We keep being asked for a five-axis gantry laser cutter, so I want one of our own. The buyers are press shops and tube benders who trim and pierce formed parts. They buy one machine each, built to order, and I reckon on 20 a year. We're a plate and welding shop: our mill is too small for machine frames, and the slideway grinder that does take them removes 0.5 mm at most. Aim for €140,000 in material, bought parts and labour. That leaves out the laser source, chiller, control cabinet and dust collector, which stand apart.

Travels are 3000 mm lengthwise, 2000 mm across and 1120 mm up and down, at 870, 1000 and 667 mm/s. The head swivels ±540° and tilts ±135°, and the nozzle must keep its gap on pressings that are up to 15 mm off their nominal shape. Flat sheet gets cut straight on the table too. Edges should land within 0.3 mm. The table takes 1000 kg with its fixture, and fixtures bolt down with M12 on a 200 mm grid. If the control runs away, the loaded table has to stop on the machine.

It must fit a 9 m bay with 5.6 m clear height, and stay under 10 t for the floor. The source is 3 kW with a QBH plug, and its fibre must never bend tighter than 100 mm. Cutting gas is nitrogen at 15 bar. Two extraction ducts come to the machine, 200 mm to EN 1506, 1800 m³/h each. Customers stand it in an interlocked, light-tight room to IEC 60825-1, so it needs no cabin, but I do want a see-through screen between the operator's place and the cut during set-up.

**Design reasoning**

A laser doesn't push on the work, so my loads are weight, acceleration and a runaway drive. The hard numbers are 1000 kg on the table, 0.3 mm at the edge and a grinder that removes 0.5 mm.

**What moves lengthwise**

A travelling bridge would save floor length. It would carry a beam of about 1150 kg and some 320 kg of saddle, ram and head, roughly 2.4 m above its rails. At 2.7 m/s² that is 1470 × 2.7 × 2.4 = 9.5 kN·m of rocking at every start, and it wants two synchronised drives. The 9 m bay lets me move the table instead. Loaded, it weighs about 2390 kg, but it stays low and needs one drive, and the bridge stands still lengthwise.

A poured bed of 6.68 × 1.70 × 0.43 m would weigh 11.7 t at 2400 kg/m³, which breaks the floor limit alone. Castings need patterns that 20 machines a year pay back slowly, and we couldn't mill them. So the frames are welded from laser-cut S235 plate, which also serves the cost aim. The bed is two box girders, 170 mm wide, joined by hollow sections.

The grinder sets the rules for every frame. Rails, racks and bolted joints sit on flat pads or 24 mm plates. Each frame is stress-relieved, straightened to better than 0.5 mm, and ground in one clamping. Rails press against shoulder strips ground with their seats. The plinths under the columns are bolted and dowelled on; welded on, they would make the bed 3.4 m wide to grind.

The columns are 520 × 420 mm boxes of 12 mm plate, 2560 mm apart inside, for a table 1960 mm wide. The crosswise drive peaks at 3.8 kN. With half on each column, the sway is 1900 × 2080³ / (3 × 210,000 × 6.4×10⁸) = 0.04 mm. The beam is a 670 × 590 mm box with seven bulkheads.

The table is eight 80 × 160 × 6 mm tubes across rails 1530 mm apart. If one tube took the whole 10 kN at mid-span, it would see 36 MPa. Nine slats carry the M12 grid.

**Racks for the long axes, direct motors for the head**

All three long axes use bought profile rails, ground racks and servos with 10:1 planetary gearboxes. Linear motors would remove the backlash, but the cost aim decides against them, and a 3 arcmin gearbox loses only 0.037 mm at the table's 42 mm pinion radius. The tooth mesh has 0.15 mm more at its nominal spacing, and is set closer on assembly.

- **Table:** 21 N·m × 10 / 0.042 m = 5.0 kN, about 4.7 after losses. The 6.5 kN peak gives 2.7 m/s² before friction and rotor inertia. At 2000 rpm it runs 880 mm/s. Eight size 45 blocks carry about 2.9 kN each with the load in the middle.
- **Saddle:** 6.4 × 10 / 0.032 = 2.0 kN, 1.9 after losses. The 3.8 kN peak moves 320 kg at up to 12 m/s², and 3000 rpm gives 1005 mm/s.
- **Ram:** the same drive holds about 140 kg, or 1.37 kN, within its 1.9 kN rating. The brake holds 13 × 10 / 0.032 = 4.1 kN.

The ram is a 200 mm square aluminium tube with 15 mm walls, about 60 kg. The same tube in steel adds 114 kg and brings the weight to 2.5 kN, more than the drive can hold without pause.

In the head such a gearbox fails. 3 arcmin at the 350 mm from tilt axis to nozzle tip is 0.31 mm, the whole tolerance. Swivel and tilt therefore get frameless torque motors on crossed-roller bearings. For swivel I take 35 kg at 0.2 m, 1.4 kg·m², which 36 N·m accelerates at 26 rad/s². Tilt needs an estimated 6.4 N·m of its 10, still to be tested, and has a 20 N·m clamp brake.

The nozzle rides on a voice coil with ±17.5 mm of travel. A spring of up to 44 N lifts it when power fails. At 135° of tilt the 13 N follower adds 9 N to that: 53 N against 100 N rated.

Raised, the nozzle is 1133 mm above the slats. The 1120 mm stroke leaves 13 mm, and the follower closes that for flat sheet.

**Getting light, gas and leads to the nozzle**

Taking the fibre to the cutter would twist it through three turns and bend it round the tilt axis. I end it in a collimator inside the ram, above the swivel. The light goes down the hollow shaft and over two 45° mirrors, one on each axis. Leads, water, air and gas pass a hollow slip ring. Across the tilt axis, three leads and the gas hose form one free arch of 76.5 mm radius between two clamps.

Six 200 N magnets hold the cutter, so that it breaks away in a crash and hangs on a lanyard. Gas meets a 25 bar cover glass, 25 bar slip-ring passages and 20 bar elbows.

Cables enter at the far plinth. One bundle crosses the trough to the table's chain. The other climbs the column, runs inside the beam and passes two chains to the ram. The fibre's corners are all laid out at 100 mm radius or more.

Sheet covers are laser-cut and folded. The saddle plates are routed aluminium, because the saddle drive has to move them. Most head parts are turned or milled, in sizes our machines take. The ram's seat is milled over 1932 mm, and whether our mill takes that is still to be settled.

**Building and servicing it**

The bed stands on its feet, gets its plinths and is levelled; then come table, columns and beam. Saddle and ram are built on the bench and hung on the beam, and slotted motor plates set the gear mesh. The two upper chains follow, then the head from below, the cables with the fibre last, and the covers. With four slats off, a deck hatch opens over the table drive; a ram hatch opens in front of the collimator. The cover glass pulls out in a drawer.

**Check against the brief**

- **Travels, swivel and tilt:** met. With the nozzle level, its tip stands 411 mm off the swivel axis, so the area reachable from every side shrinks to 2178 × 1178 mm, and level cuts start 363 mm above the slats. Low parts need raised fixtures. With the ram down at either end of the crosswise travel, a head swung outward passes only 10 mm above the guard rails, so the control keeps the follower in the drawn-in half of its stroke there. With the ram fully up at those ends, a nozzle tilted to 135° and swung toward a column passes less than 1 mm under its head flange when the follower is fully out, so the control keeps it in the same half there, which leaves 13 mm.
- **Speeds:** met, at 880 and 1005 mm/s by motor speed; the ram is held to 667.
- **Gap on pressings:** met for reach, ±17.5 mm; following at cutting speed is to be tested.
- **Flat sheet on the table:** met for reach. The beam will scar the slats, which unscrew.
- **0.3 mm edges:** to be tested. On the long axes position is read at the motors, not at the table, saddle or ram, and I estimate the lowest natural frequency at only 16 Hz. At the saddle's 12 m/s² that means a sway of about 12 / (2π × 16)² = 1.2 mm, so the control caps acceleration in cuts at 1 m/s², built up gradually, which leaves 0.1 mm, at slower corners; applied at once it would swing to twice that.
- **1000 kg and M12 grid:** met. A slat with a quarter of the load midway between two tubes sees 2500 × 460 / (4 × 5175) = 56 MPa, and the tubes 36, against 235. The slat sags up to 0.6 mm there, so parts must be measured in after loading. Threads are 15 mm deep with the deck right below, so bolt length matters.
- **Runaway table:** energy met by calculation, load path to be tested. ½ × 2390 × 0.87² = 904 J, about 1100 with the rotating parts, plus 490 J from the drive, against a 2000 J absorber. The blow averages 21 kN and lands 275 mm below the middle of the drive plate's screws, which may slip in their slots. Two 20 mm dowels, 230 mm apart and reamed through the plate and the table's frame once the mesh is set, hold it. Each takes half the blow and 21 × 275 / 230 = 25 kN from its leverage, together 27 kN or 87 MPa. Soft pins yield at about 170 MPa, and 12 mm ones would see 240. On the tilt axis a runaway would tear off the 15 bar gas hose if only the control held it, so a lug on the shaft meets a 10 mm peg 3° past the travel at either end, where the hose's clamp has moved only 2 mm further. An estimated 0.12 kg·m² at 12.6 rad/s brings 9.5 J; the peg's 78 mm² yield in shear at about 13 kN, which takes that up in 0.7 mm. The magnets hold only 6 × 200 N × 45 mm = 54 N·m against the peg's 13 kN × 58 mm = 750 N·m, so the blow throws the cutter off them and onto its lanyard; whether the hose bears that is to be tested.
- **Bay:** met, 7.65 m over guard rail and table travel, and 5.01 m high.
- **Mass:** not shown yet. I estimate 8.5 t, and 9.5 t with the 1000 kg load, which the floor bears too. That is only 5 % under 10 t, so the weights of all parts have to be added up from the model.
- **Fibre plug and bend:** the collimator has the QBH socket. The tightest corners are drawn at the 100 mm limit itself, and nothing in the model holds the free loop behind the chain bracket to it, so a guide must be added there. At 3 kW the mirrors take up at most 3 W each; the makers of collimator, lens and cover glass must still confirm that power.
- **Nitrogen:** fittings and cover glass are rated for 20 bar or more. The hoses have no rating in the model yet and must be ordered to match, for at least 20 bar. The pressure left at the nozzle behind 5 mm tube is to be worked out from the tubes' bores and lengths, then tested.
- **Extraction:** the 199 mm spigots fit the ducts, and 0.5 m³/s through 0.030 m² gives 17 m/s. The intakes draw beside the cutting line, not at the nozzle, so capture is to be tested.
- **Room:** met as a condition of use. The machine has no enclosure and may run only in that room, with its door switches in the interlock. Someone inside for set-up could be blinded by light scattered round the screen, or crush a hand between head and guard rail. So whoever enters draws a key from a switch outside and carries it in: with the key out, the laser is locked off, and the axes creep at 30 mm/s at most while a hand-held button is pressed. The console hangs inside, so cutting starts from a button outside the room, which works only with the key back in its switch. The key switch and both buttons are to come with the machine as a kit, wired to the control cabinet, but aren't in the model yet. Without them and the control's limits near guard rails and columns it can't be released.
- **Screen:** missed for a live cut, met for trial moves by a sliding door with a 515 × 1080 mm laser-safety window. At the console its steel part is in the way, so the operator steps toward the loading end to look through. With the laser locked off that shows only trial moves; watching a live cut takes a light-tight stand behind the window, entered from outside the room. Its walls, its entry and its interlock are still to be worked out, and the model has no such stand.
- **€140,000:** not costed. Welded plate, racks and bought guides serve it, but the parts list must be priced and the labour added before release.

design.py (build123d, millimetres) builds the pieces and their assembly, and ends with product, the parts list, where each made piece names the folder of its shop programs. Part 1 of 7:

FILE: design.py
"""Five-axis gantry laser cutter with a moving table: 3000 x 2000 x 1120 mm, swivel C, tilt A and a gap follower H."""

import functools
import math
from collections import Counter
from types import SimpleNamespace as Sizes

from build123d import *


def steps(count, pitch, middle=0):
    """Evenly spaced places about a middle."""
    return [middle + (k - (count - 1) / 2) * pitch for k in range(count)]


def grid(*axes):
    """All points with one coordinate from each list; a number counts as a list of one."""
    points = [()]
    for axis in axes:
        points = [(*p, v) for p in points for v in (axis if isinstance(axis, (list, tuple)) else [axis])]
    return points


def both(size):
    return (-size, size)


def circle(d, count, start=0, *height):
    """Points on a bolt circle."""
    angles = [math.radians(start + 360 * k / count) for k in range(count)]
    return [(d / 2 * math.cos(a), d / 2 * math.sin(a), *height) for a in angles]


X, Y, Z = Vector(1, 0, 0), Vector(0, 1, 0), Vector(0, 0, 1)
SAME, ABOUT_X, ABOUT_Y, ABOUT_Z = Rot(0, 0, 0), Rot(180, 0, 0), Rot(0, 180, 0), Rot(0, 0, 180)

# ---------------------------------------------------------------- standards
G_1_8, G_1_8_PITCH = 9.73, 0.907  # ISO 228 G1/8 ports for water and gas
SENSOR_THREAD = 18  # M18 x 1 barrel sensors, IEC 60947-5-2
NOZZLE_THREAD, BUTTON_THREAD = 11, 22  # M11 x 0.75 cutting nozzles; M22 x 1.5 push-buttons, IEC 60947-5-1
HEAD_PLUG_THREAD, ABSORBER_THREADS = 16, (45, 33)  # M16, M45 and M33 x 1.5
PITCH = {3: 0.5, 4: 0.7, 5: 0.8, 6: 1, 8: 1.25, 10: 1.5, 12: 1.75, 20: 2.5, 24: 3, SENSOR_THREAD: 1, G_1_8: G_1_8_PITCH, NOZZLE_THREAD: 0.75,
         **dict.fromkeys((BUTTON_THREAD, HEAD_PLUG_THREAD, *ABSORBER_THREADS), 1.5)}
CLEAR = {3: 3.4, 4: 4.5, 5: 5.5, 6: 6.6, 8: 9, 10: 11, 12: 13.5, 20: 22}  # ISO 273 medium
COUNTERBORE = {3: 6.5, 4: 7.5, 5: 9.5, 6: 11, 8: 15, 10: 18}
CAP_HEAD = {3: (5.5, 2.5), 4: (7, 3), 5: (8.5, 4), 6: (10, 5), 8: (13, 6), 10: (16, 8), 12: (18, 10), 20: (30, 17)}  # ISO 4762: head, key
BUTTON_HEAD = {4: (7.6, 2.2, 2.5), 5: (9.5, 2.75, 3), 6: (10.5, 3.3, 4), 8: (14, 4.4, 5)}  # ISO 7380: across, high, key
NUT = {6: (10, 5.2), 24: (36, 21.5)}  # ISO 4032: across flats, high
SUNK_HEAD = 2.24  # ISO 10642 head over thread diameter
LEAD_IN, PILOT_PLAY, SPIGOT_PLAY = 0.5, 0.04, 0.1
PRESS = 0.03  # interference at bushes, dowels and balls
PIN_SLOT = 2
BEARING_FIT, CLAMP_GAP = 0.012, 0.15  # k5 on shafts and M6 in housings; the gap that lets a cap bear on a bearing's ring

# Profile rails to ISO 12090
# Rails over 4000 and racks over 2000 come as matched, butted lengths; each is drawn as one
GUIDE_45 = Sizes(name="size 45", w=45, h=38, pitch=105, screw=12, sink=(20, 17), high=70, wide=86, long=139, gap=9.5, holes=(60, 60), bolt=10, deep=17, kg_m=10.4, grams=2730)
GUIDE_35 = Sizes(name="size 35", w=34, h=29, pitch=80, screw=8, sink=(14, 12), high=55, wide=70, long=112, gap=7.5, holes=(50, 50), bolt=8, deep=12, kg_m=6.3, grams=1450)
GUIDE_25 = Sizes(name="size 25", w=23, h=22, pitch=60, screw=6, sink=(11, 9), high=40, wide=48, long=84, gap=5.5, holes=(35, 35), bolt=6, deep=8, kg_m=3.2, grams=510)
GUIDE_20 = Sizes(name="size 20", w=20, h=17.5, pitch=60, screw=5, sink=(9.5, 8.5), high=30, wide=44, long=78, gap=4.5, holes=(40, 53), bolt=5, flange=(63, 10), kg_m=2.2, grams=400)
GUIDE_PLAY = 0.04

# Servos, gearboxes and rack sets: the large one moves the table, the small one saddle and ram
LARGE = Sizes(motor=180, motor_long=310, pilot=114.3, circle=200, screw=12, shaft=35, shaft_long=79, shaft_key=10,
              box=142, box_long=210, box_pilot=130, box_circle=165, box_screw=10, out=40, out_long=97, key=12,
              module=3, teeth=28, face=28, hub=64, hub_long=20, rack=29, rack_screw=8, rack_sink=(14, 9), rack_hole=10)
SMALL = Sizes(motor=130, motor_long=250, pilot=110, circle=145, screw=8, shaft=22, shaft_long=58, shaft_key=8,
              box=115, box_long=170, box_pilot=110, box_circle=130, box_screw=8, out=32, out_long=82, key=10,
              module=2, teeth=32, face=25, hub=54, hub_long=15, rack=24, rack_screw=6, rack_sink=(11, 7), rack_hole=8.5)
GEAR_RATIO, PRESSURE_ANGLE, BACKLASH = 10, 20, 0.15
RACK_HOLE_PITCH = 125
DRIVE_FLANGE = 16
# A runaway axis trips its limit switch, which it passes sideways, and runs into a shock absorber; rails, racks, chains and bellows leave room for the whole stroke
TRIP, OVERRUN = 3, 5  # where switch and absorber are met, beyond the programmed travel
X_ABSORBER = Sizes(thread=ABSORBER_THREADS[0], body=145, stroke=75, rod=18, head=(35, 25), ring=(57, 10))  # for 1100 J of motion and 490 J of drive
Y_ABSORBER = Sizes(thread=ABSORBER_THREADS[1], body=108, stroke=50, rod=12, head=(25, 20), ring=(40, 7))  # for 250 J of motion and 190 J of drive
ABSORBER_PROUD, STOP_GUSSET = 15, (150, 110)
BUFFER, HOOD_NOTCH = (34, 30), (274, 180)  # the ram's hood sinks into a notch of the saddle, on whose floor its dampers stand
LARGE_BUFFER, LARGE_NOTCH = (43, 38), (130, 22)  # under the saddle: it alone stops the rising ram and its motor
SWITCH_POST, SWITCH_Z, SWITCH_PROUD, SWITCH_GAP = (40, 110), 90, 10, 5
HAND_HOLE, HAND_COVER, HAND_SCREWS = (150, 170), (190, 210), grid(both(85), both(95))  # the cables are drawn in and tied through these
STOP_BOX, STOP_BOX_HOLES = (72, 56), grid(0, both(28))
OILER, OILER_HOLES, OILER_OUTLETS, OIL_LINE = (160, 24, 20), grid(both(70), 0), steps(10, 12), 4
FIBRE_BEND = 100  # the least radius that the fibre bears

# ---------------------------------------------------------------- bed
BED_LENGTH, BED_HALF, BED_BOTTOM, BED_TOP = 6680, 850, 105, 535
# Each weldment is stress-relieved and straightened, and then has its seats ground in one clamping on the slideway grinder
SEAT, SEAT_STOCK = 24, 0.5  # a seat's plate; what is ground off its back before welding, and off its face after
SHOULDER, SHOULDER_LAND = (9.5, 5), 13  # the strip that a rail is pressed against, and the unground land on which it is welded
WALL, SOLE, END_PLATE, RIB = 12, 20, 15, 10
GIRDER_WIDTH = 170
GIRDER_Y = BED_HALF - GIRDER_WIDTH / 2
GIRDER_SPAN = (END_PLATE, BED_LENGTH - END_PLATE)
SOLE_TOP = BED_BOTTOM + SOLE
WEB_HEIGHT = BED_TOP - SEAT - SOLE_TOP
TROUGH_HALF, TROUGH_FLOOR, FLOOR_SHEET = BED_HALF - GIRDER_WIDTH, 370, 2
FOOT_PITCH, FOOT_INSET, FOOT_THREAD = 1080, 38, 24
FOOT_XS = [x for k, x in enumerate(steps(7, FOOT_PITCH, BED_LENGTH / 2)) if k != 4]  # the plinths' feet stand in for the fifth
POCKET, POCKET_SHEET = (140, 100, (GIRDER_WIDTH - WALL) / 2), 4
TIE_XS = steps(13, FOOT_PITCH / 2, BED_LENGTH / 2)
RIB_XS = steps(12, FOOT_PITCH / 2, BED_LENGTH / 2)
RIB_WIDTH = (GIRDER_WIDTH - 3 * WALL) / 2
FLOOR_HATCH = ((TIE_XS[7], TIE_XS[9]), (420, 655))  # over the plinths' lower bolts
TIE, SPINE = (100, 200, 6), (100, 100, 5)  # hollow sections to EN 10219
TRACK_WIDTH, TRACK_SHEET, TRACK_DEPTH, TRACK_TIP = 150, 5, 118, 32
FRONT_TRACK, COVER_HEIGHT = 545, 90
BREATHER, BREATHER_Z = (24, 8), 30
REAR_TRACK = 295
PLEAT, PLEAT_STRETCH, BELLOWS_SKIN = 25, 42, 1.5  # a fold's depth, and how far it opens
OPTION_HOLES = grid(steps(2, 30, 543), steps(4, 48, 415))
BOSS_AT, BOSS = (965, 375), (70, 25)
LUG_X, LUG_Y, LUG_Z, LUG_ROOT_Z = 680, 1230, 490, 375
LUG_SENSOR = (25, 208)
LUG_LEAD_AT = (LUG_X - 25, 345)  # the barrier's lead crosses the bed inside the second tie
BED_CLIPS, BED_STOP_AT = grid(steps(5, 700, 2400), 500), (520, 440)  # on the far girder's outer wall
GUARD_Y, GUARD_Z, GUARD_BAR = 1230, 790, (40, 40, 3)
GUARD_START, SHORT_GUARD, REAR_GUARD_START = -600, 1660, 5100
GUARD_PLATE, GUARD_PLATE_HOLES = ((-25, 115), 80, 8), grid(90, both(22))  # both front bars end on the columns
HOOK_Z, HOOK_TUBE, HOOK_BEND = 450, (38, 4), 150
NEAR_HOOK_XS = steps(3, 1270, 1340)
FAR_HOOK_XS = [2450, 3250, 5300, 6500]
FLANGE, FLANGE_HOLES = (90, 8), circle(66, 3, 30)
PANEL, PANEL_AT = (1600, 470, 30), (5650, 1768, 795)
PANEL_ARM_XS, PANEL_ARM_TUBE = (5500, 6250), (42, 3)

# ---------------------------------------------------------------- table, about its middle on the plane of the blocks
X_TRAVEL = (-1000, 2000)
TABLE_X, TABLE_Z = 3200, BED_TOP + GUIDE_45.high
TABLE_LENGTH, TABLE_HALF = 3700, 980
TABLE_LOAD = 1000  # kg
X_RAIL_LENGTH = BED_LENGTH - 40
X_BLOCK_XS = steps(4, 840)
RUNNER_SPAN, RUNNER_SIDES = (-1595, 1345), (-85, 95)
JOIST, JOIST_XS = (80, 160, 6), steps(8, 460)
EDGE_BEAM = (60, 120, 4)
NOSE_LENGTH, NOSE_SHEET, NOSE_ROUND = 200, 4, 46
DECK, DECK_HALF = 3, TABLE_LENGTH / 2 - NOSE_LENGTH
DECK_Z = SEAT + JOIST[1]
SLAT, SLAT_YS = (150, 15), steps(9, 200)
TABLE_TOP = DECK_Z + DECK + SLAT[1]
SLAT_SCREW_XS = [JOIST_XS[k] for k in (0, 2, 5, 7)]
HATCH = ((JOIST_XS[3], JOIST_XS[4]), (-690, 90))  # over the X drive
FIXTURE_XS = steps(15, 200)  # M12 grid for fixtures
APRON_X, APRON_HALF, APRON_BOTTOM, APRON_SHEET = 1785, 655, 390 - TABLE_Z, 3
SKIRT_HEIGHT, SKIRT_SHEET, SKIRT_END, SEAM = 100, 3, 235, 3
SKIRT_MIDDLE = sum(RUNNER_SPAN) / 2
SKIRT_LENGTH = RUNNER_SPAN[1] - RUNNER_SPAN[0] - 2 * (SKIRT_END + SEAM)
SKIRT_END_XS = steps(2, SKIRT_LENGTH + SKIRT_END + 2 * SEAM, SKIRT_MIDDLE)
SKIRT_HOLES, SKIRT_END_HOLES = steps(6, 470), steps(2, 170)
COVER_FRAME, COVER_FRAME_HOLES = 5, both(35)
X_DRIVE_Y, X_DRIVE_Z = -561, 475 - TABLE_Z
X_PLATE_HALF, X_PLATE_SPAN, X_PLATE_BOLTS = 140, (-90, 285), grid((*both(80), *both(115)), (195, 255))  # about the pinion's axis
X_DOWEL, X_PLATE_DOWELS = (20, 40), grid(both(115), 225)  # reamed through plate and hanger once the mesh is set; they take a runaway's blow
X_RACK_TEETH, X_RACK_BEHIND = 340, 117  # teeth in all, and on the loading side of the pinion
X_RACK_PAD = (20, 60)
X_STOP_Y, X_BUFFER_Z, X_STOP_HEIGHT = X_DRIVE_Y - 9, 425, 105
STOP_PLATE, X_OILER_Z = 20, 162
X_CHAIN = Sizes(wide=100, high=35, bend=95, moving=1150, fixed=550)  # it leaves 32 under the joists for its camber, and its fixed end lies beyond the front apron's overrun
X_CHAIN_AT = (JOIST_XS[3], 350)
CHAIN_SKIN, CHAIN_EAR, CHAIN_EAR_THICK, CHAIN_PLATE, CHAIN_SCREW = 1.5, 20, 6, 5, 5
LANE_Y, SWITCH_LANE_Y = 600, X_STOP_Y + 80  # where the cables lie in the trough
FLOOR_CLIPS = grid((3440, 3820), LANE_Y) + grid((2600, 3700, 5100), SWITCH_LANE_Y)
CLIP_PEG, CLIP_PEGS = 6, grid(0, both(34))

# ---------------------------------------------------------------- plinths and columns
PLINTH_X, PLINTH_LENGTH, PLINTH_REACH, PLINTH_TOP = 4370, 760, 840, 520
PLINTH_PAD, PLINTH_DOWELS = (700, 310, 9), grid(both(230), 285)  # a ground pad on each girder and two dowels place the plinth
PLINTH_Y = BED_HALF + PLINTH_PAD[2]
PLINTH_BACK, PLINTH_RIB_Y = SEAT, 426
PLINTH_HEIGHT = PLINTH_TOP - SEAT - SOLE_TOP
PLINTH_FOOT_Y = 680
PLINTH_BOLTS = grid((-290, -170, 170, 290), (170, 400))  # along the bed, above the floor
SLEEVE = (38, 8)  # spacer tubes that carry these bolts through the girder
CROSSING_Z, CROSSING, LEAD_HOLE = 400, 50, 25  # cable ways through the girders and for single leads
BRACE_LENGTH, BRACE_REACH, BRACE_SPAN, BRACE_SHEET = 650, 345, (270, 470), 6
INTAKE, INTAKE_AT = (290, 200, 280), (-530, 246)  # a fume intake on each brace, beside the cutting line and below the table's top
INTAKE_EAR, INTAKE_HOLES = 60, grid(steps(3, 100), -135)
INTAKE_SLOT, INTAKE_SLOT_XS = (160, 20), steps(10, 26)
INTAKE_SPIGOT = (199, 80)  # male end for the dust collector's duct, 200 to EN 1506
SOCKET_PLATE, SOCKET_PLATE_AT = (320, 300, 4), (205, 310)  # on the far plinth's rear wall
SOCKET_PLATE_HOLES = grid(both(145), both(135))
SOCKET_AT = {"power": (-85, 55), "signal": (0, 55), "media": (85, 55)}
SOCKET, SOCKET_WINDOW, SOCKET_HOLES = (43, 140), (35, 112), grid(both(16), both(65))  # size 24 B of EN 175301-801
EARTH_AT = (-108, -70)
SWITCH_BOARD, SWITCH_BOARD_AT, SWITCH_BOARD_HOLES = (160, 80), (0, -60), grid(both(74), both(34))
SWITCH_PLUGS, SWITCH_FEED, PLUG_HEIGHT = [*grid(steps(10, 13.5), 28), (-45, -28)], 10, 7  # nine sensors, the pump and the feed
BOARD, SPACER = 1.6, 6
PUMP_AT, PUMP_HOLES = (320, 260), grid(0, both(75))
PUMP_LEAD_AT = (PUMP_AT[0] - 85, PUMP_AT[1])
COLUMN_X, COLUMN_Y, COLUMN = 4310, 1490, (520, 420)
BEAM_BOTTOM = 2600
COLUMN_HEIGHT = BEAM_BOTTOM - PLINTH_TOP - 3 * SEAT
COLUMN_FLANGE_HALF, FOOT_FLANGE_IN, HEAD_FLANGE_IN = 320, 270, 530
COLUMN_BOLTS = grid(both(292), steps(4, 110))
FOOT_BOLTS, FOOT_DOWELS = COLUMN_BOLTS + grid(both(130), -242), grid(both(292), -240)
HEAD_BOLTS, HEAD_DOWELS = COLUMN_BOLTS + grid(both(110), -420), grid(both(292), -300)
COLUMN_DOWEL, CABLE_WAY = 16, 200
# The dowel holes of two weldments are reamed together once the bridge is square; each piece lists its own
DIAPHRAGM_ZS = steps(3, 500, SEAT + COLUMN_HEIGHT / 2)
TIE_BAR = (14, 26)  # across each diaphragm's hole: the cables are tied to it
COLUMN_HAND_HOLES, COLUMN_STOP_AT = grid(-60, steps(4, 500, 1550)), (120, 1400)  # in the rear faces, above the floor
COLUMN_FRONT, COLUMN_REAR = COLUMN_X - COLUMN[0] / 2, COLUMN_X + COLUMN[0] / 2
GUARD_END = COLUMN_FRONT - GUARD_PLATE[2]
COLUMN_RIB, GUSSET, GUSSET_XS = (20, 30), (260, 300), both(180)  # the front gussets stand behind the tilted nozzle's reach

# ---------------------------------------------------------------- beam, about the middle of its lower front edge
BEAM_X, BEAM_HALF, BEAM_DEPTH, BEAM_HEIGHT = 3960, 1700, 670, 590
BULKHEAD_YS, BULKHEAD_HOLE, BEAM_END = steps(7, 410), 320, 8
COVER_HALF, COVER_X, COVER_RETURN, COVER_SPAN = 2120, -160, 80, (30, 690)
TOP_COVER_XS, TOP_COVER_FOOT = (-65, 255), 600
COVER_GUIDE, COVER_GUIDE_ZS, HANGER_FOLDS = (30, 4), (75, 500), 8  # two angles along the beam; every eighth fold of the face bellows hooks on them
BEAM_HAND_HOLES = grid((*both(615), *both(1465)), BEAM_HEIGHT / 2)
COVER_PLATE = 3
Y_TRAVEL = both(1000)
Y_PAD, Y_RAIL_LENGTH = (60, 20), 2760
FACE_RAIL_Z, TOP_RAIL_X, Y_BLOCK_YS = 120, 60, both(250)
Y_RACK_PAD, Y_RACK_TEETH = 35, 340
Y_BUFFER_X, Y_GUSSET_X = 290, 328
Y_CHAIN = Sizes(wide=160, high=60, bend=200, moving=540, fixed=540)
Y_CHAIN_X, Y_CHAIN_END = 480, 310
TROUGH, TROUGH_WALL, TROUGH_SHEET, TROUGH_SPAN = (200, 205), 80, 4, (-1030, 290)
RISER_Y = 600  # where the cables leave the beam

# ---------------------------------------------------------------- saddle, about the middle of its lower rear edge
SADDLE_X = BEAM_X - Y_PAD[1] - GUIDE_35.high
SADDLE_HALF, SADDLE_HEIGHT, SADDLE_PLATE = 320, 1000, 30
SHELF_Z, SHELF_DEPTH = BEAM_HEIGHT + Y_PAD[1] + GUIDE_35.high, 405
SHELF_TOP = SHELF_Z + SADDLE_PLATE
SHELF_BOLT_YS = (-270, -200, -10, 200, 270)
DOWEL_SLOT = (8 + PILOT_PLAY, 22)  # wide, deep: the shelf's far ISO 2338 dowel places the saddle, and the near one clocks it in this slot
CHEEK, CHEEK_Y = 20, 300
CHEEK_FRONT_ZS, CHEEK_FOOT_XS = (55, 175), (225, 360)  # above the shelf, behind the saddle
DRIVE_PLATE, DRIVE_PLATE_BOLTS, MESH_SLOT = (130, 190, 15), grid(both(45), both(80)), 4
Z_PLATE, Z_PLATE_BOLTS, Z_PLATE_CORNER = (204, *DRIVE_PLATE[::2]), grid(both(85), both(28)), 30  # it lies on its side, between the shelf and the sunken hood
PINION_WAY = 80
Y_DRIVE_AT = (235, 190)
Z_DRIVE_AT = (-12, 765)
Z_RAIL_YS, Z_BLOCK_ZS = both(72), (85, 585)
Z_SWITCH_AT, Z_BUFFER_YS = [(Z_RAIL_YS[0], 646), (32, 643)], both(110)  # the switches look at the near rail's top end and the rack's lower end
OILER_AT, OIL_WAY_AT, Z_OIL_AT = (330, -190), (45, -150), (Z_DRIVE_AT[0], 635)
Z_LEAD_WAY_AT = (70, -115)  # through the shelf, for both switches and the pinion's oil
SIDE_SCREW_ZS = steps(3, 230, 360)
COVER_SHEET, RAM_COVER_HALF, RAM_COVER_DEPTH, RAM_COVER_FLANGE = 2, 135, 250, 30
RAM_COVER_SPAN, RAM_COVER_SEAM = (-30, 1350), 920
RAM_COVER_ROUND = 16  # the front corners are rolled, as so deep a hat would meet the brake's ram
LOWER_COVER_ZS, UPPER_COVER_ZS = steps(4, 260, 450), (940, 985)
RAM_COVER_SCREW_Y = 152
WING_X, WING_TOP, WING_SHOULDER = -140, 1000, 910
BRACKET_SHEET, BRACKET_BOLTS, CHAIN_RETURN = 6, grid((300, 370), (35, 105)), 90  # on the far cheek
Z_CHAIN = Sizes(wide=200, high=108, bend=286, moving=30, fixed=890)
Z_CHAIN_FOOT = 1180

# ---------------------------------------------------------------- ram, about the middle of its foot
Z_TRAVEL = (-1120, 0)  # it brings the slats within the follower's reach
RAM, RAM_WALL, RAM_Z = 200, 15, 2565
RAM_LENGTH = 2010
RAM_BACK, RAM_SEAT = RAM / 2 - 2, (43, 1975)  # the milled seat of rails and rack
RAM_X = SADDLE_X - SADDLE_PLATE - GUIDE_25.high - RAM_BACK
RAM_HATCH, RAM_HATCH_Z, RAM_HATCH_HOLES = (110, 370), 415, grid(both(63), steps(3, 180))  # in front of the collimator; it comes out under the cover when the ram is down
Z_RAIL_LENGTH, Z_RAIL_MIDDLE = 1750, 930
Z_RACK_TEETH, Z_RACK_BELOW = 205, 20  # the ends of rack and rail leave the switches 4 beyond the programmed travel
HEAD_CIRCLE = circle(200, 8, 22.5)
RAM_LID, RAM_LID_REAR, RAM_LID_HALF = 8, 225, 130
RAM_LID_HOLES = [p for p in HEAD_CIRCLE if not 0 < p[0] < 50]
HOOD_FRONT, HOOD_HEIGHT, HOOD_SHEET = 20, 57, 5
HOOD_COVER, HOOD_COVER_HOLES = ((30, 103), both(106)), grid((45, 90), both(98))  # with it off, the fibre's plug drops straight down the ram
Z_CHAIN_X = 158
STOP_ANGLE, STOP_ANGLE_WIDTH, STOP_ANGLE_HOLES = (80, 40, 12), 120, both(30)

# ---------------------------------------------------------------- head: turned pieces are rows of (diameter, from, to)
C_RANGE, A_RANGE, H_TRAVEL = both(540), both(135), both(17.5)
A_DROP, CUTTER_OFFSET, PIVOT_LENGTH = 275, 215, 350
NECK, NECK_FOOT, HEAD_FLANGE = 170, -85, (216, 18)
C_BEARING, C_TOP_BEARING, C_SEAL = (80, 120, 16), (60, 78, 10), (90, 110, 8)  # RB8016, 6812, DIN 3760
C_STATOR, C_ROTOR = (140, -60, 40), (96, -50, 30)
C_ROTOR_SEAT, C_ENCODER_SEAT, C_BORE = 70, 64, 50
APERTURE, BEAM_TUBE, BEAM_TUBE_SEAT, BEAM_SEAL = 30, 32, (60, 90), (32, 42, 7)  # tube and seal keep leads and dust out of the light
C_ENCODER, C_LID = (110, 52, 66), (166, 70, 85)
C_CAP_FOOT, HUB = -98, (172, -115, -100)
C_CAP_HOLES, C_LID_HOLES, C_SHAFT_HOLES = circle(146, 6), circle(153, 6), circle(64, 6)
C_ENCODER_HOLES, C_LEAD_HOLES = circle(100, 3, 30), circle(124, 2, 20)
SLIP_RING, SLIP_RING_HOLES, SLIP_RING_HUB = (110, 85, 305), circle(126, 2, 90), (58, 100)  # it sits on the shaft's end, and its leads drop into the bore
POSTS, POST, COLLIMATOR_PLATE, COLLIMATOR_HOLES = circle(150, 4, 45), (16, 230), (130, 10), grid(both(32), both(32))
WATER_PORTS, WATER_PORT_Z, HOSE_CIRCLE = (225, 315), -44, 196
C_JACKET, C_LAND, C_DRAIN_Z = (134, -52, 30), 138, -64  # the water's way round the stator; the lower O-ring's land passes clear of the ports
C_RIBS, C_DAM, C_TURN = steps(9, 30, 90), 270, 18  # ribs lead the water up and down, the long way round from port to port
HUB_HOLES, HUB_DOWEL, HUB_PILOT = grid(both(20), both(76)), (60, 0), 84
SWIVEL_FRONT, SWIVEL_REAR, SWIVEL_HALF, SWIVEL_FOOT = -112, 95, 88, -80
SWIVEL_TOP = A_DROP + HUB[1]
SWIVEL_CHAMFER = 70
DUCT_Y, DUCT_XS, DUCT_ROOF = 68, (-104, 32), SWIVEL_TOP - 18  # wiring pockets in both sides
CROSS_WAY_Z, CROSS_WAY, LEAD_NOTCH = 110, 40, (152, 24, 64)  # the A unit slides in with its leads folded into the notch
A_LEAD_ZS, A_LEAD_SLOT = (84, 60), (16, 92)  # stator and brake slide in with their leads in two slots
VALVE, VALVE_AT, VALVE_HOLES = (50, 18, 12), (-20, -35), grid(both(18), 0)  # of the A brake, in the far pocket
FRONT_PORTS = grid(both(77), 100)
SIDE_COVER_HOLES = [(-95, 151), (80, 151), (80, 20), (42, 0)]
CHIN, CHIN_X, CHIN_HOLES = (120, 176, 38), -52, grid((-98, -6), both(58))
HEAD_BOARD, HEAD_BOARD_X, HEAD_BOARD_HOLES = (70, 90), -66, grid(both(30), both(40))
HEAD_PLUGS, HEAD_LEDS, LIGHT_PIPE = grid(both(11), 39), [(-6, -26), (-8, 12)], (3, 28)
MIRROR, MIRROR_SEAT, MIRROR_PLUG, MIRROR_FLANGE = (50.8, 10), 28, 54, (76, 8)  # 2 inch mirrors
MIRROR_HOLES, MIRROR_JACKS = circle(66, 4), circle(66, 4, 45)  # set screws aim a mirror against its clamp screws
A_BEARING, A_REAR_BEARING, A_SEAL = (50, 80, 13), (45, 58, 7), (60, 72, 7)  # RB5013, 6809, DIN 3760
A_SPIGOT, A_FLANGE, A_NOSE = (126, 46, -SWIVEL_FRONT), (160, -SWIVEL_FRONT, 124), (130, 124, 141)
A_STATOR, A_ROTOR, A_BRAKE, A_ENCODER = (104, 76, 116), (68, 76, 116), (104, 60, 76), (90, 49, 57)
A_SEAT, A_BORE, A_CAP, A_LID = 48, 37, 10, 10
A_FLANGE_HOLES, A_CAP_HOLES, A_LID_HOLES, A_ENCODER_HOLES = circle(145, 4, 45), circle(116, 6, 30), circle(115, 6), circle(80, 3, 90)
A_PEG, A_PEG_X, A_LUG = (10, 40), 58, (128, 37)  # the lug on the shaft's flange, 37 degrees to either side, meets the peg 3 degrees past the travel
TILT_HALF, TILT_SIDE, TILT_BORE, TILT_HOLES = 50, 45, 44, grid(both(33), both(33))
A_FACE = CUTTER_OFFSET - TILT_HALF
CUTTER, CRASH_FACE = 90, -60
CRASH_SCREWS, CRASH_BALLS, CRASH_MAGNETS = circle(68, 3, 30), circle(76, 3, 90), circle(62, 6)
MAGNET, BALL, BALL_PROUD, FOLLOWER_BORE = (25, 7), 8, 2, 34
CRASH_SWITCH, CRASH_SWITCH_Y, CRASH_SWITCH_GAP = (4, 12), 27, 0.2  # it looks down through the crash plate at the cap, between two magnets
SWITCH_GROOVE = (6, 10)  # its lead's way out of the tilt block
LANYARD_AT, CLIP = (-22, -15), (14, 6.5)
LOOP_CLAMP, LOOP_CLAMP_HOLES, LOOP_CLAMP_SINK, LOOP_BUNDLE = (42, 30, 33), grid(both(13), 0), 13, 12.7  # DIN 3015-1 group 2
SWIVEL_CLAMP_Z, TILT_CLAMP_Z, LOOP_TOP = 143, -33, 245  # the cutter's leads and hose arch over the tilt block to a clamp close to the A axis
FOLLOWER_FOOT, FOLLOWER_SEAM, FOLLOWER_SCREW_Z = -206, -159, -152
COIL, MOVER, BUSH = (78, -144, -72), (58, -126, -90), (40, 52, 45)
SPRING = Sizes(wire=2, outer=46, coils=2.5, free=82)  # 21 to 44 N: it lifts the follower's 13 N off the work when the power goes
LENS_FLANGE, GUIDE_PIN, GUIDE_PIN_AT = (76, -240, -234), (6, 60), (31, 0)
BOOT, BOOT_FOLDS, BOOT_SKIN = (69, 81), 5, 0.6
LENS_HOUSING, LENS_CELL, LENS_SHIFT = (72, -273, -240), (45, -256), 1.5  # four set screws centre the lens on the nozzle
CENTRING_ANGLES, DRAWER, DRAWER_FRONT, DRAWER_PLAY = steps(4, 90, 180), (42, -270, -260), -46, 0.2
PREAMP, PREAMP_X, PREAMP_ZS = (12, 22, 26), 35, (-261, -247)
LENS, COVER_GLASS, GLASS_SEAL, O_RING = (38.1, 5), (37, 7), 2, (1.5, 1.2)  # 1.5 inch lens; an O-ring's cord and squeezed height
SEAL_SQUEEZE = 0.2  # at each face of the cover glass's seal
CONE_FLANGE, CONE_HOLES, GAS_PORT_Z = (64, 6), grid(both(12), both(25.5)), -287
CONE_FOOT, CONE_THREAD, CONE_RING, CONE_BORE = -322, 26, 16, 14  # M26 x 1; the bores of the O-ring over the ceramic, and of the ceramic's pilot

# ---------------------------------------------------------------- door, shields, ladder and console
DOOR, DOOR_X, DOOR_Z = (1660, 1420, 42), 3790, 1360
DOOR_TUBE, DOOR_RAIL_ZS, DOOR_STILE_XS = (40, 40, 3), both(660), both(790)
TAPPED_TUBE = (*DOOR_TUBE[:2], 5)
DOOR_PAD, DOOR_PAD_XS, DOOR_PAD_FOOT = (80, 25), (320, 720), 660
COLUMN_OUT = COLUMN_Y + COLUMN[1] / 2
DOOR_Y = -(COLUMN_OUT + DOOR_PAD[1] + GUIDE_20.high)
DOOR_RAIL_LENGTH = 1580
DOOR_STOP, DOOR_STOP_Y, DOOR_STOP_ZS = (30, 40), 35, both(450)  # two buffers at each end strike the pads head on
DOOR_ANGLE, DOOR_ANGLE_WIDTH, DOOR_ANGLE_HOLES = (40, 50, 6), 60, grid(21, both(21))
DOOR_STOP_X = DOOR_PAD_XS[1] + DOOR_PAD[0] / 2 + DOOR_STOP[1]
DOOR_TRAVEL = sum(DOOR_PAD_XS)
DOOR_SWITCH_HOLES = both(35)
WINDOW, WINDOW_AT, PANE_LAP, PANE = (515, 1080), (-338, -10), 15, 5
HANDLE_X, HANDLE_Z, HANDLE_LENGTH, HANDLE_POSTS, HANDLE_OFF = -755, -18, 910, both(347), 68
CAP, CAP_AT = (700, 55, 78), (4250, -1812, 2075)
CROWN, CROWN_X, CROWN_Y, CROWN_SLOPE = (585, 95), 4265, -1790, 60
SHIELD_PAD = (80, 60, 35)
REAR_SHIELD, REAR_SHIELD_Z, REAR_SHIELD_HOLES = (840, 1490, 34), 1665, steps(4, 440)
SHIELD_BRACKET, SHIELD_BRACKET_ZS, SHIELD_BRACKET_HOLES = (800, 160, 5), both(500), grid((60, 140), 38)
LADDER_FOOT, LADDER_LEAN, LADDER_LENGTH, LADDER_WIDTH = (5243, COLUMN_Y, 300), 10.5, 2900, 400
STILE, RUNG, RUNG_ZS = (40, 25, 2), (25, 3), steps(8, 340, 1360)
STAY, STAY_ZS, STAY_HOLE = (50, 5, 70), (400, 3080), 48
ARM_PIVOT, ARM_ANGLE, ARM_REACH, ARM_TUBE, ARM_BEND = (4540, -1775, 2450), -65, 500, (76, 4), 120
ARM_START, ARM_SOCKET = 55, 55
ARM_RANGE, CONSOLE_RANGE = both(25), (0, 100)  # the swivels' stops keep the tray out of the door's way
ARM_BRACKET_HOLES, ARM_LEAD_Z = grid((-115, -70), (-185, -75)), -125
CONSOLE, CONSOLE_TOP, COUPLING_HEIGHT = (480, 600, 110), 1520, 50
COUPLING_HOLES, CONSOLE_BACK_HOLES = grid(both(25), both(62)), grid(both(226), steps(3, 260))
SCREEN, SCREEN_Z, SCREEN_HOLES = (390, 400), 80, grid(both(185), both(150))
KEYS, KEYS_Z, KEY_XS, KEY_HOLES = (330, 60), -185, steps(6, 50), grid(both(155), 0)
STOP_BUTTON = (200, -250)  # on the front, where a palm strikes it
TRAY, TRAY_SHEET, TRAY_HOLES = (550, 500, 25), 3, grid(both(25), both(180))
CONSOLE_PLATE, CLINCH_HOLE = 6, 5.4

# ---------------------------------------------------------------- materials and finishes
STEEL, SHEET, STAINLESS, ALUMINIUM = "mild steel S235", "steel DC01", "stainless steel 304", "aluminium 6061-T6"
RED, PALE, GREY, WHITE, BLACK = "#c01c28 paint", "#d6d6d6 paint", "#b4b4b6 paint", "#f4f4f4 paint", "#141416 paint"
NAVY, SLATE, BRIGHT, ANODISED = "#1b1a2a paint", "#4e4f55 paint", "stainless steel", "aluminium"

# ================================================================ features
PIECES = {}


def piece(name, material=None, finish=None, **facts):
    """Enters a piece in the bill of materials, and builds it once."""
    def enter(build):
        made = {} if "bought" in facts else {"folder": name.lower().replace(" ", "_")}
        PIECES[name] = {**made, **{k: v for k, v in (("material", material), ("finish", finish)) if v}, **facts}

        @functools.cache
        @functools.wraps(build)
        def make():
            part = build()
            part.label = name
            return part
        return make
    return enter


def facing(point, way):
    """The place at a point whose z looks one way."""
    return Plane(origin=point, z_dir=way).location


def frame(origin, x, z):
    return Plane(origin=origin, x_dir=x, z_dir=z).location


def window(us, vs, radius=0, mode=Mode.SUBTRACT):
    """A rectangle between two pairs of coordinates, in the open sketch."""
    with Locations((sum(us) / 2, sum(vs) / 2)):
        size = abs(us[1] - us[0]), abs(vs[1] - vs[0])
        RectangleRounded(*size, radius, mode=mode) if radius else Rectangle(*size, mode=mode)


def blank(us, vs, radius=0):
    window(us, vs, radius, Mode.ADD)


def about(middle, size):
    return (middle - size / 2, middle + size / 2)


def holes(points, d):
    with Locations(*points):
        Circle(d / 2, mode=Mode.SUBTRACT)


def outline(*points, mode=Mode.ADD):
    Polygon(*points, align=None, mode=mode)


def block(xs, ys, zs, mode=Mode.ADD):
    with Locations((sum(xs) / 2, sum(ys) / 2, sum(zs) / 2)):
        Box(abs(xs[1] - xs[0]), abs(ys[1] - ys[0]), abs(zs[1] - zs[0]), mode=mode)


def barrel(points, way, d, length, mode=Mode.ADD):
    with Locations(*[facing(p, way) for p in points]):
        Cylinder(d / 2, length, align=(Align.CENTER, Align.CENTER, Align.MIN), mode=mode)


def drill(points, way, d, depth):
    barrel(points, way, d, depth, Mode.SUBTRACT)


def tap(points, way, d, depth):
    """Blind threads; the core hole goes three pitches further."""
    drill(points, way, d, depth)
    drill(points, way, round(d - PITCH[d], 1), depth + 3 * PITCH[d])


def counterbore(points, way, d, depth, sink):
    drill(points, way, CLEAR[d], depth)
    drill(points, way, COUNTERBORE[d], sink)


def countersink(points, way, across):
    with Locations(*[facing(p, way) for p in points]):
        Cone(across / 2, 0, across / 2, align=(Align.CENTER, Align.CENTER, Align.MIN), mode=Mode.SUBTRACT)


def level(points, z):
    return [(x, y, z) for x, y in points]


def shifted(points, *by):
    return [tuple(a + b for a, b in zip(p, by)) for p in points]


def turned(outer, inner=(), edge=LEAD_IN):
    """A body about Z from rows of (diameter, from, to), or (diameter, from, to, diameter at the end) for a cone; square outside corners get a lead-in."""
    side = lambda rows: [p for r in rows for p in ((r[0] / 2, r[1]), (r[-1] / 2 if len(r) > 3 else r[0] / 2, r[2]))]
    corners = side(outer) + (side(inner) or [(0, outer[0][1]), (0, outer[-1][2])])[::-1]
    corners = [Vector(p) for p, q in zip(corners, corners[1:] + corners[:1]) if p != q]
    profile = []
    for a, b, c in zip(corners[-1:] + corners, corners, corners[1:] + corners[:1]):
        come, go = (b - a).normalized(), (c - b).normalized()
        broken = edge and b.X and come.cross(go).Z > 0.99 and min((b - a).length, (c - b).length) > 2.5 * edge
        profile += [b - come * edge, b + go * edge] if broken else [b]
    with BuildSketch(Plane.XZ) as section:
        outline(*profile)
    revolve(section.sketch, Axis.Z)


def sleeve(outside, inside, start, end, edge=0.3):
    turned([(outside, start, end)], [(inside, start, end)], edge)


def hollow_section(size, length):
    """A hollow section along Z from 0, with the corners of EN 10219."""
    w, h, wall = size
    with BuildSketch() as section:
        RectangleRounded(w, h, 2 * wall)
        RectangleRounded(w - 2 * wall, h - 2 * wall, wall, mode=Mode.SUBTRACT)
    extrude(section.sketch, length)


def vent(size, length):
    drill([(0, -size[1] / 2, length / 2)], Y, 7, size[2])


def bent_tube(tube, lead, radius, tail):
    """A tube that starts along X and turns up into Z."""
    with BuildLine(Plane.XZ) as path:
        Line((0, 0), (lead, 0))
        JernArc((lead, 0), (1, 0), radius, 90)
        Line((lead + radius, radius), (lead + radius, radius + tail))
    with BuildSketch(Plane.YZ) as section:
        Circle(tube[0] / 2)
        Circle(tube[0] / 2 - tube[1], mode=Mode.SUBTRACT)
    sweep(section.sketch, path.wire())


def folded(corners, t, flanges, r=None):
    """Sheet on z = 0 to t inside anticlockwise corners. flanges: {edge: [(angle, straight), ...]}; a positive angle folds up, and a third size is that bend's own radius."""
    with BuildSketch() as base:
        outline(*corners)
    extrude(base.sketch, t, dir=Z)
    for edge, legs in flanges.items():
        start, end = Vector(corners[edge]), Vector(corners[(edge + 1) % len(corners)])
        along = (end - start).normalized()
        with BuildSketch(Plane(origin=start, x_dir=along.cross(Z), z_dir=-along)) as section:
            with BuildLine():
                tips = []
                for skin in (0, t):
                    point, way = Vector(0, skin), X
                    for angle, straight, *radius in legs:
                        arc = JernArc(point, way, [*radius, r or t][0] + (t - skin if angle > 0 else skin), angle)
                        way = way.rotate(Axis.Z, angle)
                        point = Line(arc @ 1, arc @ 1 + way * straight) @ 1
                    tips.append(point)
                Line(*tips)
                Line((0, 0), (0, t))
            make_face()
        extrude(section.sketch, (end - start).length, dir=along)


BOTTOM, RIGHT, TOP, LEFT = range(4)


def pan(size, t, sides=(BOTTOM, RIGHT, TOP, LEFT), returns=(), lip=0):
    """A sheet of outside sizes (wide, high, deep) about the origin, with flanges toward +z, and lips that turn in."""
    w, h, depth = size
    y0, x1, y1, x0 = [way * (half - 2 * t * (side in sides)) for side, way, half in zip(range(4), (-1, 1, 1, -1), (h / 2, w / 2, h / 2, w / 2))]
    folded([(x0, y0), (x1, y0), (x1, y1), (x0, y1)], t,
           {side: [(90, depth - 4 * t), (90, lip - 2 * t)] if side in returns else [(90, depth - 2 * t)] for side in sides})


def pleated(us, vs, length, stretch, hanger=None):
    """Bellows along Z: a channel between us, open toward the first of vs, with the folds that it needs to grow by stretch. hanger: the sketch of a stiffener's hooks."""
    count = math.ceil((length + stretch) / PLEAT_STRETCH)

    def channel(inset, z):
        a, b = inset, inset + BELLOWS_SKIN
        return Face(Wire.make_polygon([(us[0] + a, vs[0], z), (us[0] + a, vs[1] - a, z), (us[1] - a, vs[1] - a, z), (us[1] - a, vs[0], z),
                                       (us[1] - b, vs[0], z), (us[1] - b, vs[1] - b, z), (us[0] + b, vs[1] - b, z), (us[0] + b, vs[0], z)]))
    loft([channel((PLEAT - BELLOWS_SKIN) * (1 - k % 2), length * k / (2 * count)) for k in range(2 * count + 1)], ruled=True, clean=False)
    hung = [length * (k + 0.5) / count - BELLOWS_SKIN / 2 for k in range(HANGER_FOLDS // 2, count, HANGER_FOLDS) if hanger]
    for z in (0, *hung, length - BELLOWS_SKIN):
        with BuildSketch(Plane.XY.offset(z)) as cuff:
            blank(us, vs)
            window((us[0] + PLEAT + 1, us[1] - PLEAT - 1), (vs[0], vs[1] - PLEAT - 1))
            if z in hung:
                add(hanger)
        extrude(cuff.sketch, BELLOWS_SKIN, clean=False)


def chain_holes(size):
    return both((size.wide + CHAIN_EAR) / 2)


def chain(size):
    """A closed energy chain, with its links drawn as one, simplified. The moving end lies at the origin, the fixed end two radii below, and both run toward +x."""
    ends = [(0, 0), (size.moving - size.fixed, -2 * size.bend)]
    with BuildLine(Plane.XZ) as path:
        Line(ends[0], (size.moving, 0))
        JernArc((size.moving, 0), (1, 0), size.bend, -180)
        Line((size.moving, ends[1][1]), ends[1])
    with BuildSketch(Plane.YZ) as section:
        RectangleRounded(size.wide, size.high, 5)
        RectangleRounded(size.wide - 2 * CHAIN_SKIN, size.high - 2 * CHAIN_SKIN, 5 - CHAIN_SKIN, mode=Mode.SUBTRACT)
    sweep(section.sketch, path.wire())
    for x, z in ends:
        with BuildSketch(Plane.YZ.offset(x)) as bracket:
            blank(both(size.wide / 2 + CHAIN_EAR), about(z, size.high - 12))
            window(both(size.wide / 2 - CHAIN_SKIN / 2), about(z, size.high))
            holes(grid(chain_holes(size), z), CLEAR[CHAIN_SCREW])
        extrude(bracket.sketch, CHAIN_EAR_THICK)


def chain_opening(size, u, v):
    """The window and the threads for a chain's end, in the open sketch."""
    window(about(u, size.wide - 8), about(v, size.high - 8), 6)
    holes(shifted(grid(chain_holes(size), 0), u, v), CHAIN_SCREW)

def hand_holes(middles):
    """The windows and the threads for their covers, in the open sketch."""
    for u, v in middles:
        window(about(u, HAND_HOLE[0]), about(v, HAND_HOLE[1]), 20)
        holes(shifted(HAND_SCREWS, u, v), 5)


def angle_bar(size, length):
    """An angle along Y with its heel on the origin, and its legs toward +x and +z."""
    reach, high, t = size
    with BuildSketch(Plane.XZ) as section:
        outline((0, 0), (reach, 0), (reach, t), (t, t), (t, high), (0, high))
    extrude(section.sketch, length / 2, both=True)


def female(points, way, d, depth):
    """The tapped holes of a bought piece."""
    return [{"male": False, "d": d, "pitch": PITCH[d], "from": list(p), "to": list(Vector(p) + way * depth)} for p in points]


def male(d, start, end):
    return [{"male": True, "d": d, "pitch": PITCH[d], "from": [0, 0, start], "to": [0, 0, end]}]


# ================================================================ standard parts
def standard(name, bought, build, finish=None):
    return piece(name, finish=finish, bought=bought)(build)()


def key_socket(key, top, depth):
    with BuildSketch(Plane.XY.offset(top)) as hexagon:
        RegularPolygon(key / 2, 6, major_radius=False)
    extrude(hexagon.sketch, -depth, mode=Mode.SUBTRACT)


@functools.cache
def make_cap_screw(d, length):
    def build():
        with BuildPart() as part:
            barrel([(0, 0, 0)], Z, CAP_HEAD[d][0], d)
            barrel([(0, 0, 0)], -Z, d, length)
            key_socket(CAP_HEAD[d][1], d, 0.55 * d)
        return part.part
    return standard(f"Cap screw M{d}x{length}", f"ISO4762 M{d}x{length}", build)


@functools.cache
def make_button_screw(d, length):
    def build():
        across, high, key = BUTTON_HEAD[d]
        with BuildPart() as part:
            turned([(d, -length, 0), (across, 0, 0.3 * high), (across, 0.3 * high, high, 0.45 * across)], edge=0)
            key_socket(key, high, 0.6 * high)
        return part.part
    return standard(f"Button screw M{d}x{length}", f"ISO7380 M{d}x{length}", build)


@functools.cache
def make_sunk_screw(d, length):
    def build():
        high = (SUNK_HEAD - 1) * d / 2
        with BuildPart() as part:
            turned([(d, -length, -high), (d, -high, 0, SUNK_HEAD * d)], edge=0)
            key_socket(0.6 * d, 0, 0.4 * d)
        return part.part
    return standard(f"Sunk screw M{d}x{length}", f"ISO10642 M{d}x{length}", build)


@functools.cache
def make_set_screw(d, length):
    def build():
        with BuildPart() as part:
            barrel([(0, 0, 0)], -Z, d, length)
            key_socket(d / 2, 0, 0.4 * d)
        return part.part
    return standard(f"Set screw M{d}x{length}", f"ISO4026 M{d}x{length}", build)


@functools.cache
def make_nut(d):
    def build():
        with BuildPart() as part:
            with BuildSketch():
                RegularPolygon(NUT[d][0] / 2, 6, major_radius=False)
                Circle(d / 2, mode=Mode.SUBTRACT)
            extrude(amount=NUT[d][1])
        return part.part
    return standard(f"Nut M{d}", f"ISO4032 M{d}", build)


@functools.cache
def make_dowel(d, length):
    def build():
        with BuildPart() as part:
            turned([(d, 0, length)], edge=d / 10)
        return part.part
    return standard(f"Dowel {d}x{length}", f"ISO2338 {d}x{length}", build)


# ================================================================ guides and drives
def rail_holes(guide, length, middle=0):
    return steps(int((length - 30) // guide.pitch) + 1, guide.pitch, middle)


def block_holes(guide):
    return grid(both(guide.holes[0] / 2), both(guide.holes[1] / 2))


def rail_section(guide, play=0):
    w, h, waist = guide.w / 2 + play, guide.h + play, 0.36 * guide.w + play
    half = [(w, 0), (w, 0.3 * guide.h), (waist, 0.42 * guide.h + play), (waist, 0.58 * guide.h - play), (w, 0.7 * guide.h - play), (w, h)]
    return half + [(-y, z) for y, z in half[::-1]]


def rail(guide, length):
    """A rail along X on z = 0."""
    with BuildPart() as part:
        with BuildSketch(Plane.YZ):
            outline(*rail_section(guide))
        extrude(amount=length / 2, both=True)
        mouths = grid(rail_holes(guide, length), 0, guide.h)
        drill(mouths, -Z, CLEAR[guide.screw], guide.h)
        drill(mouths, -Z, *guide.sink)
    return part.part


def guide_block(guide):
    """A block with its end seals, as it stands over a rail on z = 0."""
    steel = 0.72 * guide.long
    with BuildPart() as part:
        block(both(guide.long / 2), both(guide.wide / 2 - 1), (guide.gap, guide.high - 1))
        block(both(steel / 2), both(guide.wide / 2), (guide.gap, guide.high))
        if hasattr(guide, "flange"):
            block(both(steel / 2), both(guide.flange[0] / 2), (guide.high - guide.flange[1], guide.high))
            drill(level(block_holes(guide), guide.high), -Z, CLEAR[guide.bolt], guide.flange[1])
        else:
            drill(level(block_holes(guide), guide.high), -Z, guide.bolt, guide.deep)
        with BuildSketch(Plane.YZ):
            outline(*rail_section(guide, GUIDE_PLAY))
        extrude(amount=guide.long, both=True, mode=Mode.SUBTRACT)
    return part.part


def shoulder_land(guide):
    return (guide.w / 2, guide.w / 2 + SHOULDER_LAND)


def rail_shoulder(guide, length):
    """The strip beside a rail along X on z = 0."""
    with BuildPart() as part:
        block(both(length / 2), (guide.w / 2, guide.w / 2 + SHOULDER[0]), (SEAT_STOCK, SEAT_STOCK + SHOULDER[1]))
    return part.part


def rail_facts(guide, length):
    return dict(material="steel", finish="steel", bought=f"linear guide rail {guide.name}", grams=round(guide.kg_m * length))


def block_facts(guide):
    threads = {} if hasattr(guide, "flange") else {"threads": female(level(block_holes(guide), guide.high), -Z, guide.bolt, guide.deep)}
    return dict(material="steel", finish="steel", bought=f"linear guide ball block {guide.name}", grams=guide.grams, **threads)


def pitch_radius(drive):
    return drive.module * drive.teeth / 2


def rack_length(drive, teeth):
    return math.pi * drive.module * teeth


def rack_holes(drive, teeth):
    length = rack_length(drive, teeth)
    return grid(steps(int(length // RACK_HOLE_PITCH) + 1, RACK_HOLE_PITCH, length / 2), drive.module - drive.rack + drive.rack_hole)


def rack(drive, teeth):
    """A rack along X from the middle of a gap, with its pitch line on y = 0, its teeth toward +y and its seat on z = 0."""
    m, lean = drive.module, math.tan(math.radians(PRESSURE_ANGLE))
    half = math.pi * m / 4
    tooth = [(-half - 1.25 * m * lean, -1.25 * m), (-half + m * lean, m), (half - m * lean, m), (half + 1.25 * m * lean, -1.25 * m)]
    length = rack_length(drive, teeth)
    with BuildPart() as part:
        with BuildSketch():
            outline((length, -1.25 * m), (length, m - drive.rack), (0, m - drive.rack), (0, -1.25 * m),
                    *[(x + (k + 0.5) * math.pi * m, y) for k in range(teeth) for x, y in tooth])
            holes(rack_holes(drive, teeth), CLEAR[drive.rack_screw])
        extrude(amount=drive.rack)
        drill(level(rack_holes(drive, teeth), drive.rack), -Z, *drive.rack_sink)
    return part.part


KEY_PROUD = 3  # DIN 6885 keys


def set_screw_z(drive):
    return drive.out_long - drive.face - drive.hub_long / 2


def pinion(drive):
    """An involute pinion as it sits on the gearbox's shaft, with a tooth toward +x."""
    r = pitch_radius(drive)
    base, tip, root = r * math.cos(math.radians(PRESSURE_ANGLE)), r + drive.module, r - 1.25 * drive.module
    involute = lambda radius: math.tan(a := math.acos(min(base / radius, 1))) - a
    half = lambda radius: (math.pi * drive.module / 2 - BACKLASH) / (2 * r) + involute(r) - involute(radius)
    flank = [root, base, (base + r) / 2, r, (r + tip) / 2, tip]
    tooth = [(radius, -half(radius)) for radius in flank] + [(radius, half(radius)) for radius in flank[::-1]]
    start = drive.out_long - drive.face
    with BuildPart() as part:
        with BuildSketch(Plane.XY.offset(start)):
            outline(*[(radius * math.cos(a + 2 * math.pi * k / drive.teeth), radius * math.sin(a + 2 * math.pi * k / drive.teeth)) for k in range(drive.teeth) for radius, a in tooth])
        extrude(amount=drive.face)
        barrel([(0, 0, start)], -Z, drive.hub, drive.hub_long)
        drill([(0, 0, 0)], Z, drive.out, drive.out_long)
        block((0, drive.out / 2 + KEY_PROUD), both(drive.key / 2), (0, drive.out_long), Mode.SUBTRACT)
        drill([(0, 0, set_screw_z(drive))], X, 8, drive.hub)
    return part.part


def pinion_facts(drive, grams):
    return dict(material="steel", finish="blackened steel", bought=f"pinion module {drive.module}, {drive.teeth} teeth, hardened and ground", grams=grams,
                threads=female([(drive.hub / 2, 0, set_screw_z(drive))], -X, 8, (drive.hub - drive.out) / 2 - KEY_PROUD))


def rotor_rows(drive, play=0):
    """Encoder disc, brake disc, magnets and shaft, from the rear."""
    long, d = drive.motor_long, drive.shaft + 2 * play
    discs = [(0.35, 0.94, 0.88), (0.6, 0.78, 0.7), (0.55, 0.62, 0.14)]
    rows = [(f * drive.motor + 20 * play, -a * long - 10 * play, -b * long + 10 * play) for f, a, b in discs]
    return [rows[0], (d, rows[0][2], rows[1][1]), rows[1], (d, rows[1][2], rows[2][1]), rows[2], (d, rows[2][2], drive.shaft_long)]


def servo_sockets(drive):
    """The mouths of the power and the encoder socket."""
    return [(drive.motor / 2 + 24, 0, -f * drive.motor_long) for f in (0.45, 0.72)]


def servo(drive):
    """A servo's case behind its flange on z = 0."""
    with BuildPart() as part:
        with BuildSketch():
            RectangleRounded(drive.motor, drive.motor, 8)
            holes(circle(drive.circle, 4, 45), CLEAR[drive.screw])
        extrude(amount=-DRIVE_FLANGE)
        with BuildSketch():
            RegularPolygon(drive.motor / 2 - 2, 8, major_radius=False, rotation=22.5)
        extrude(amount=-0.83 * drive.motor_long)
        barrel([(0, 0, 0)], -Z, 0.75 * drive.motor, drive.motor_long)
        barrel([(0, 0, 0)], Z, drive.pilot, 4)
        for mouth, d in zip(servo_sockets(drive), (36, 26)):
            barrel([mouth], -X, d, 28)
        for d, start, end in rotor_rows(drive, 0.05):
            drill([(0, 0, start)], Z, d, end - start)
    return part.part


def servo_rotor(drive):
    with BuildPart() as part:
        turned(rotor_rows(drive), edge=0)
        block((0, drive.shaft / 2 + KEY_PROUD), both(drive.shaft_key / 2), (12, drive.shaft_long - 4))
    return part.part


SUN = (16, 28)  # the sun pinion runs in the planet carrier; the teeth are left out


def gear_rooms(drive):
    """Input hub, planet carrier and output journal, as rows."""
    hub_end = drive.shaft_long + 6 - drive.box_long
    return (drive.shaft + 22, 10 - drive.box_long, hub_end), (0.7 * drive.box, hub_end + 0.1, -40), (drive.out + 8, -40, drive.out_long - drive.face - drive.hub_long)


def hub_screw(drive):
    """The mouth of the input hub's set screw."""
    return (-gear_rooms(drive)[0][0] / 2, 0, 40 - drive.box_long)


def gearbox(drive):
    """A planetary gearbox's housing behind its output flange on z = 0."""
    with BuildPart() as part:
        barrel([(0, 0, 12)], -Z, drive.box_pilot, 12)
        barrel([(0, 0, 0)], -Z, drive.box - 2, drive.box_long)
        for z, side, thick in ((0, drive.box, DRIVE_FLANGE), (25 - drive.box_long, drive.motor, 25)):
            with BuildSketch(Plane.XY.offset(z)):
                RectangleRounded(side, side, 8)
            extrude(amount=-thick)
        drill(circle(drive.box_circle, 4, 45, 0), -Z, drive.box_screw, DRIVE_FLANGE)
        drill(circle(drive.circle, 4, 45, -drive.box_long), Z, drive.screw, 25)
        drill([(0, 0, -drive.box_long)], Z, drive.pilot + PILOT_PLAY, 9)
        drill([(0, 0, -drive.box_long)], Z, drive.shaft + 14, 12)
        drill([(0, 0, hub_screw(drive)[2])], -X, 10, drive.box)
        for d, start, end in gear_rooms(drive):
            drill([(0, 0, start - 0.1)], Z, d + 0.1, end - start + 0.2)
    return part.part


def gearbox_threads(drive):
    return (female(circle(drive.box_circle, 4, 45, 0), -Z, drive.box_screw, DRIVE_FLANGE)
            + female(circle(drive.circle, 4, 45, -drive.box_long), Z, drive.screw, 25))


def gearbox_input(drive):
    with BuildPart() as part:
        hub = gear_rooms(drive)[0]
        turned([hub, (SUN[0], hub[2], hub[2] + SUN[1])])
        drill([(0, 0, -drive.box_long)], Z, drive.shaft, drive.shaft_long + 1)
        drill([hub_screw(drive)], X, 8, 15)
        block((0, drive.shaft / 2 + KEY_PROUD), both(drive.shaft_key / 2), (-drive.box_long, drive.shaft_long - drive.box_long), Mode.SUBTRACT)
    return part.part


def gearbox_output(drive):
    _, carrier, journal = gear_rooms(drive)
    with BuildPart() as part:
        turned([carrier, journal, (drive.out, journal[2], drive.out_long)])
        drill([(0, 0, carrier[1])], Z, SUN[0] + 0.1, SUN[1])
        block((0, drive.out / 2 + KEY_PROUD), both(drive.key / 2), (journal[2] + 2, drive.out_long - 3))
    return part.part


@piece("X rail", **rail_facts(GUIDE_45, X_RAIL_LENGTH))
def make_x_rail():
    return rail(GUIDE_45, X_RAIL_LENGTH)


@piece("X block", **block_facts(GUIDE_45))
def make_x_block():
    return guide_block(GUIDE_45)


@piece("Y rail", **rail_facts(GUIDE_35, Y_RAIL_LENGTH))
def make_y_rail():
    return rail(GUIDE_35, Y_RAIL_LENGTH)


@piece("Y block", **block_facts(GUIDE_35))
def make_y_block():
    return guide_block(GUIDE_35)


@piece("Z rail", **rail_facts(GUIDE_25, Z_RAIL_LENGTH))
def make_z_rail():
    return rail(GUIDE_25, Z_RAIL_LENGTH)


@piece("Z block", **block_facts(GUIDE_25))
def make_z_block():
    return guide_block(GUIDE_25)


@piece("Door rail", **rail_facts(GUIDE_20, DOOR_RAIL_LENGTH))
def make_door_rail():
    return rail(GUIDE_20, DOOR_RAIL_LENGTH)


@piece("Door block", **block_facts(GUIDE_20))
def make_door_block():
    return guide_block(GUIDE_20)


@piece("X rack", "steel", "steel", bought="rack module 3 x 3204, hardened and ground", grams=18200)
def make_x_rack():
    return rack(LARGE, X_RACK_TEETH)


@piece("Y rack", "steel", "steel", bought="rack module 2 x 2136, hardened and ground", grams=8600)
def make_y_rack():
    return rack(SMALL, Y_RACK_TEETH)


@piece("Z rack", "steel", "steel", bought="rack module 2 x 1288, hardened and ground", grams=5150)
def make_z_rack():
    return rack(SMALL, Z_RACK_TEETH)


@piece("Large pinion", **pinion_facts(LARGE, 1200))
def make_large_pinion():
    return pinion(LARGE)


@piece("Small pinion", **pinion_facts(SMALL, 620))
def make_small_pinion():
    return pinion(SMALL)


LARGE_SERVO = "AC servo motor 400 V 4.4 kW, 21 N m at 2000 rpm, with 24 V brake of 28 N m and absolute encoder"
SMALL_SERVO = "AC servo motor 400 V 2 kW, 6.4 N m at 3000 rpm, with 24 V brake of 13 N m and absolute encoder"
LARGE_GEARBOX, SMALL_GEARBOX = "planetary gearbox 10:1, frame 142, 3 arcmin", "planetary gearbox 10:1, frame 115, 3 arcmin"


@piece("Large servo", "aluminium", BLACK, bought=LARGE_SERVO, grams=19000)
def make_large_servo():
    return servo(LARGE)


@piece("Large rotor", "steel", "steel", bought=LARGE_SERVO, grams=9000)
def make_large_rotor():
    return servo_rotor(LARGE)


@piece("Small servo", "aluminium", BLACK, bought=SMALL_SERVO, grams=7000)
def make_small_servo():
    return servo(SMALL)


@piece("Small rotor", "steel", "steel", bought=SMALL_SERVO, grams=3500)
def make_small_rotor():
    return servo_rotor(SMALL)


@piece("Large gearbox", "steel", SLATE, bought=LARGE_GEARBOX, grams=10000, threads=gearbox_threads(LARGE))
def make_large_gearbox():
    return gearbox(LARGE)
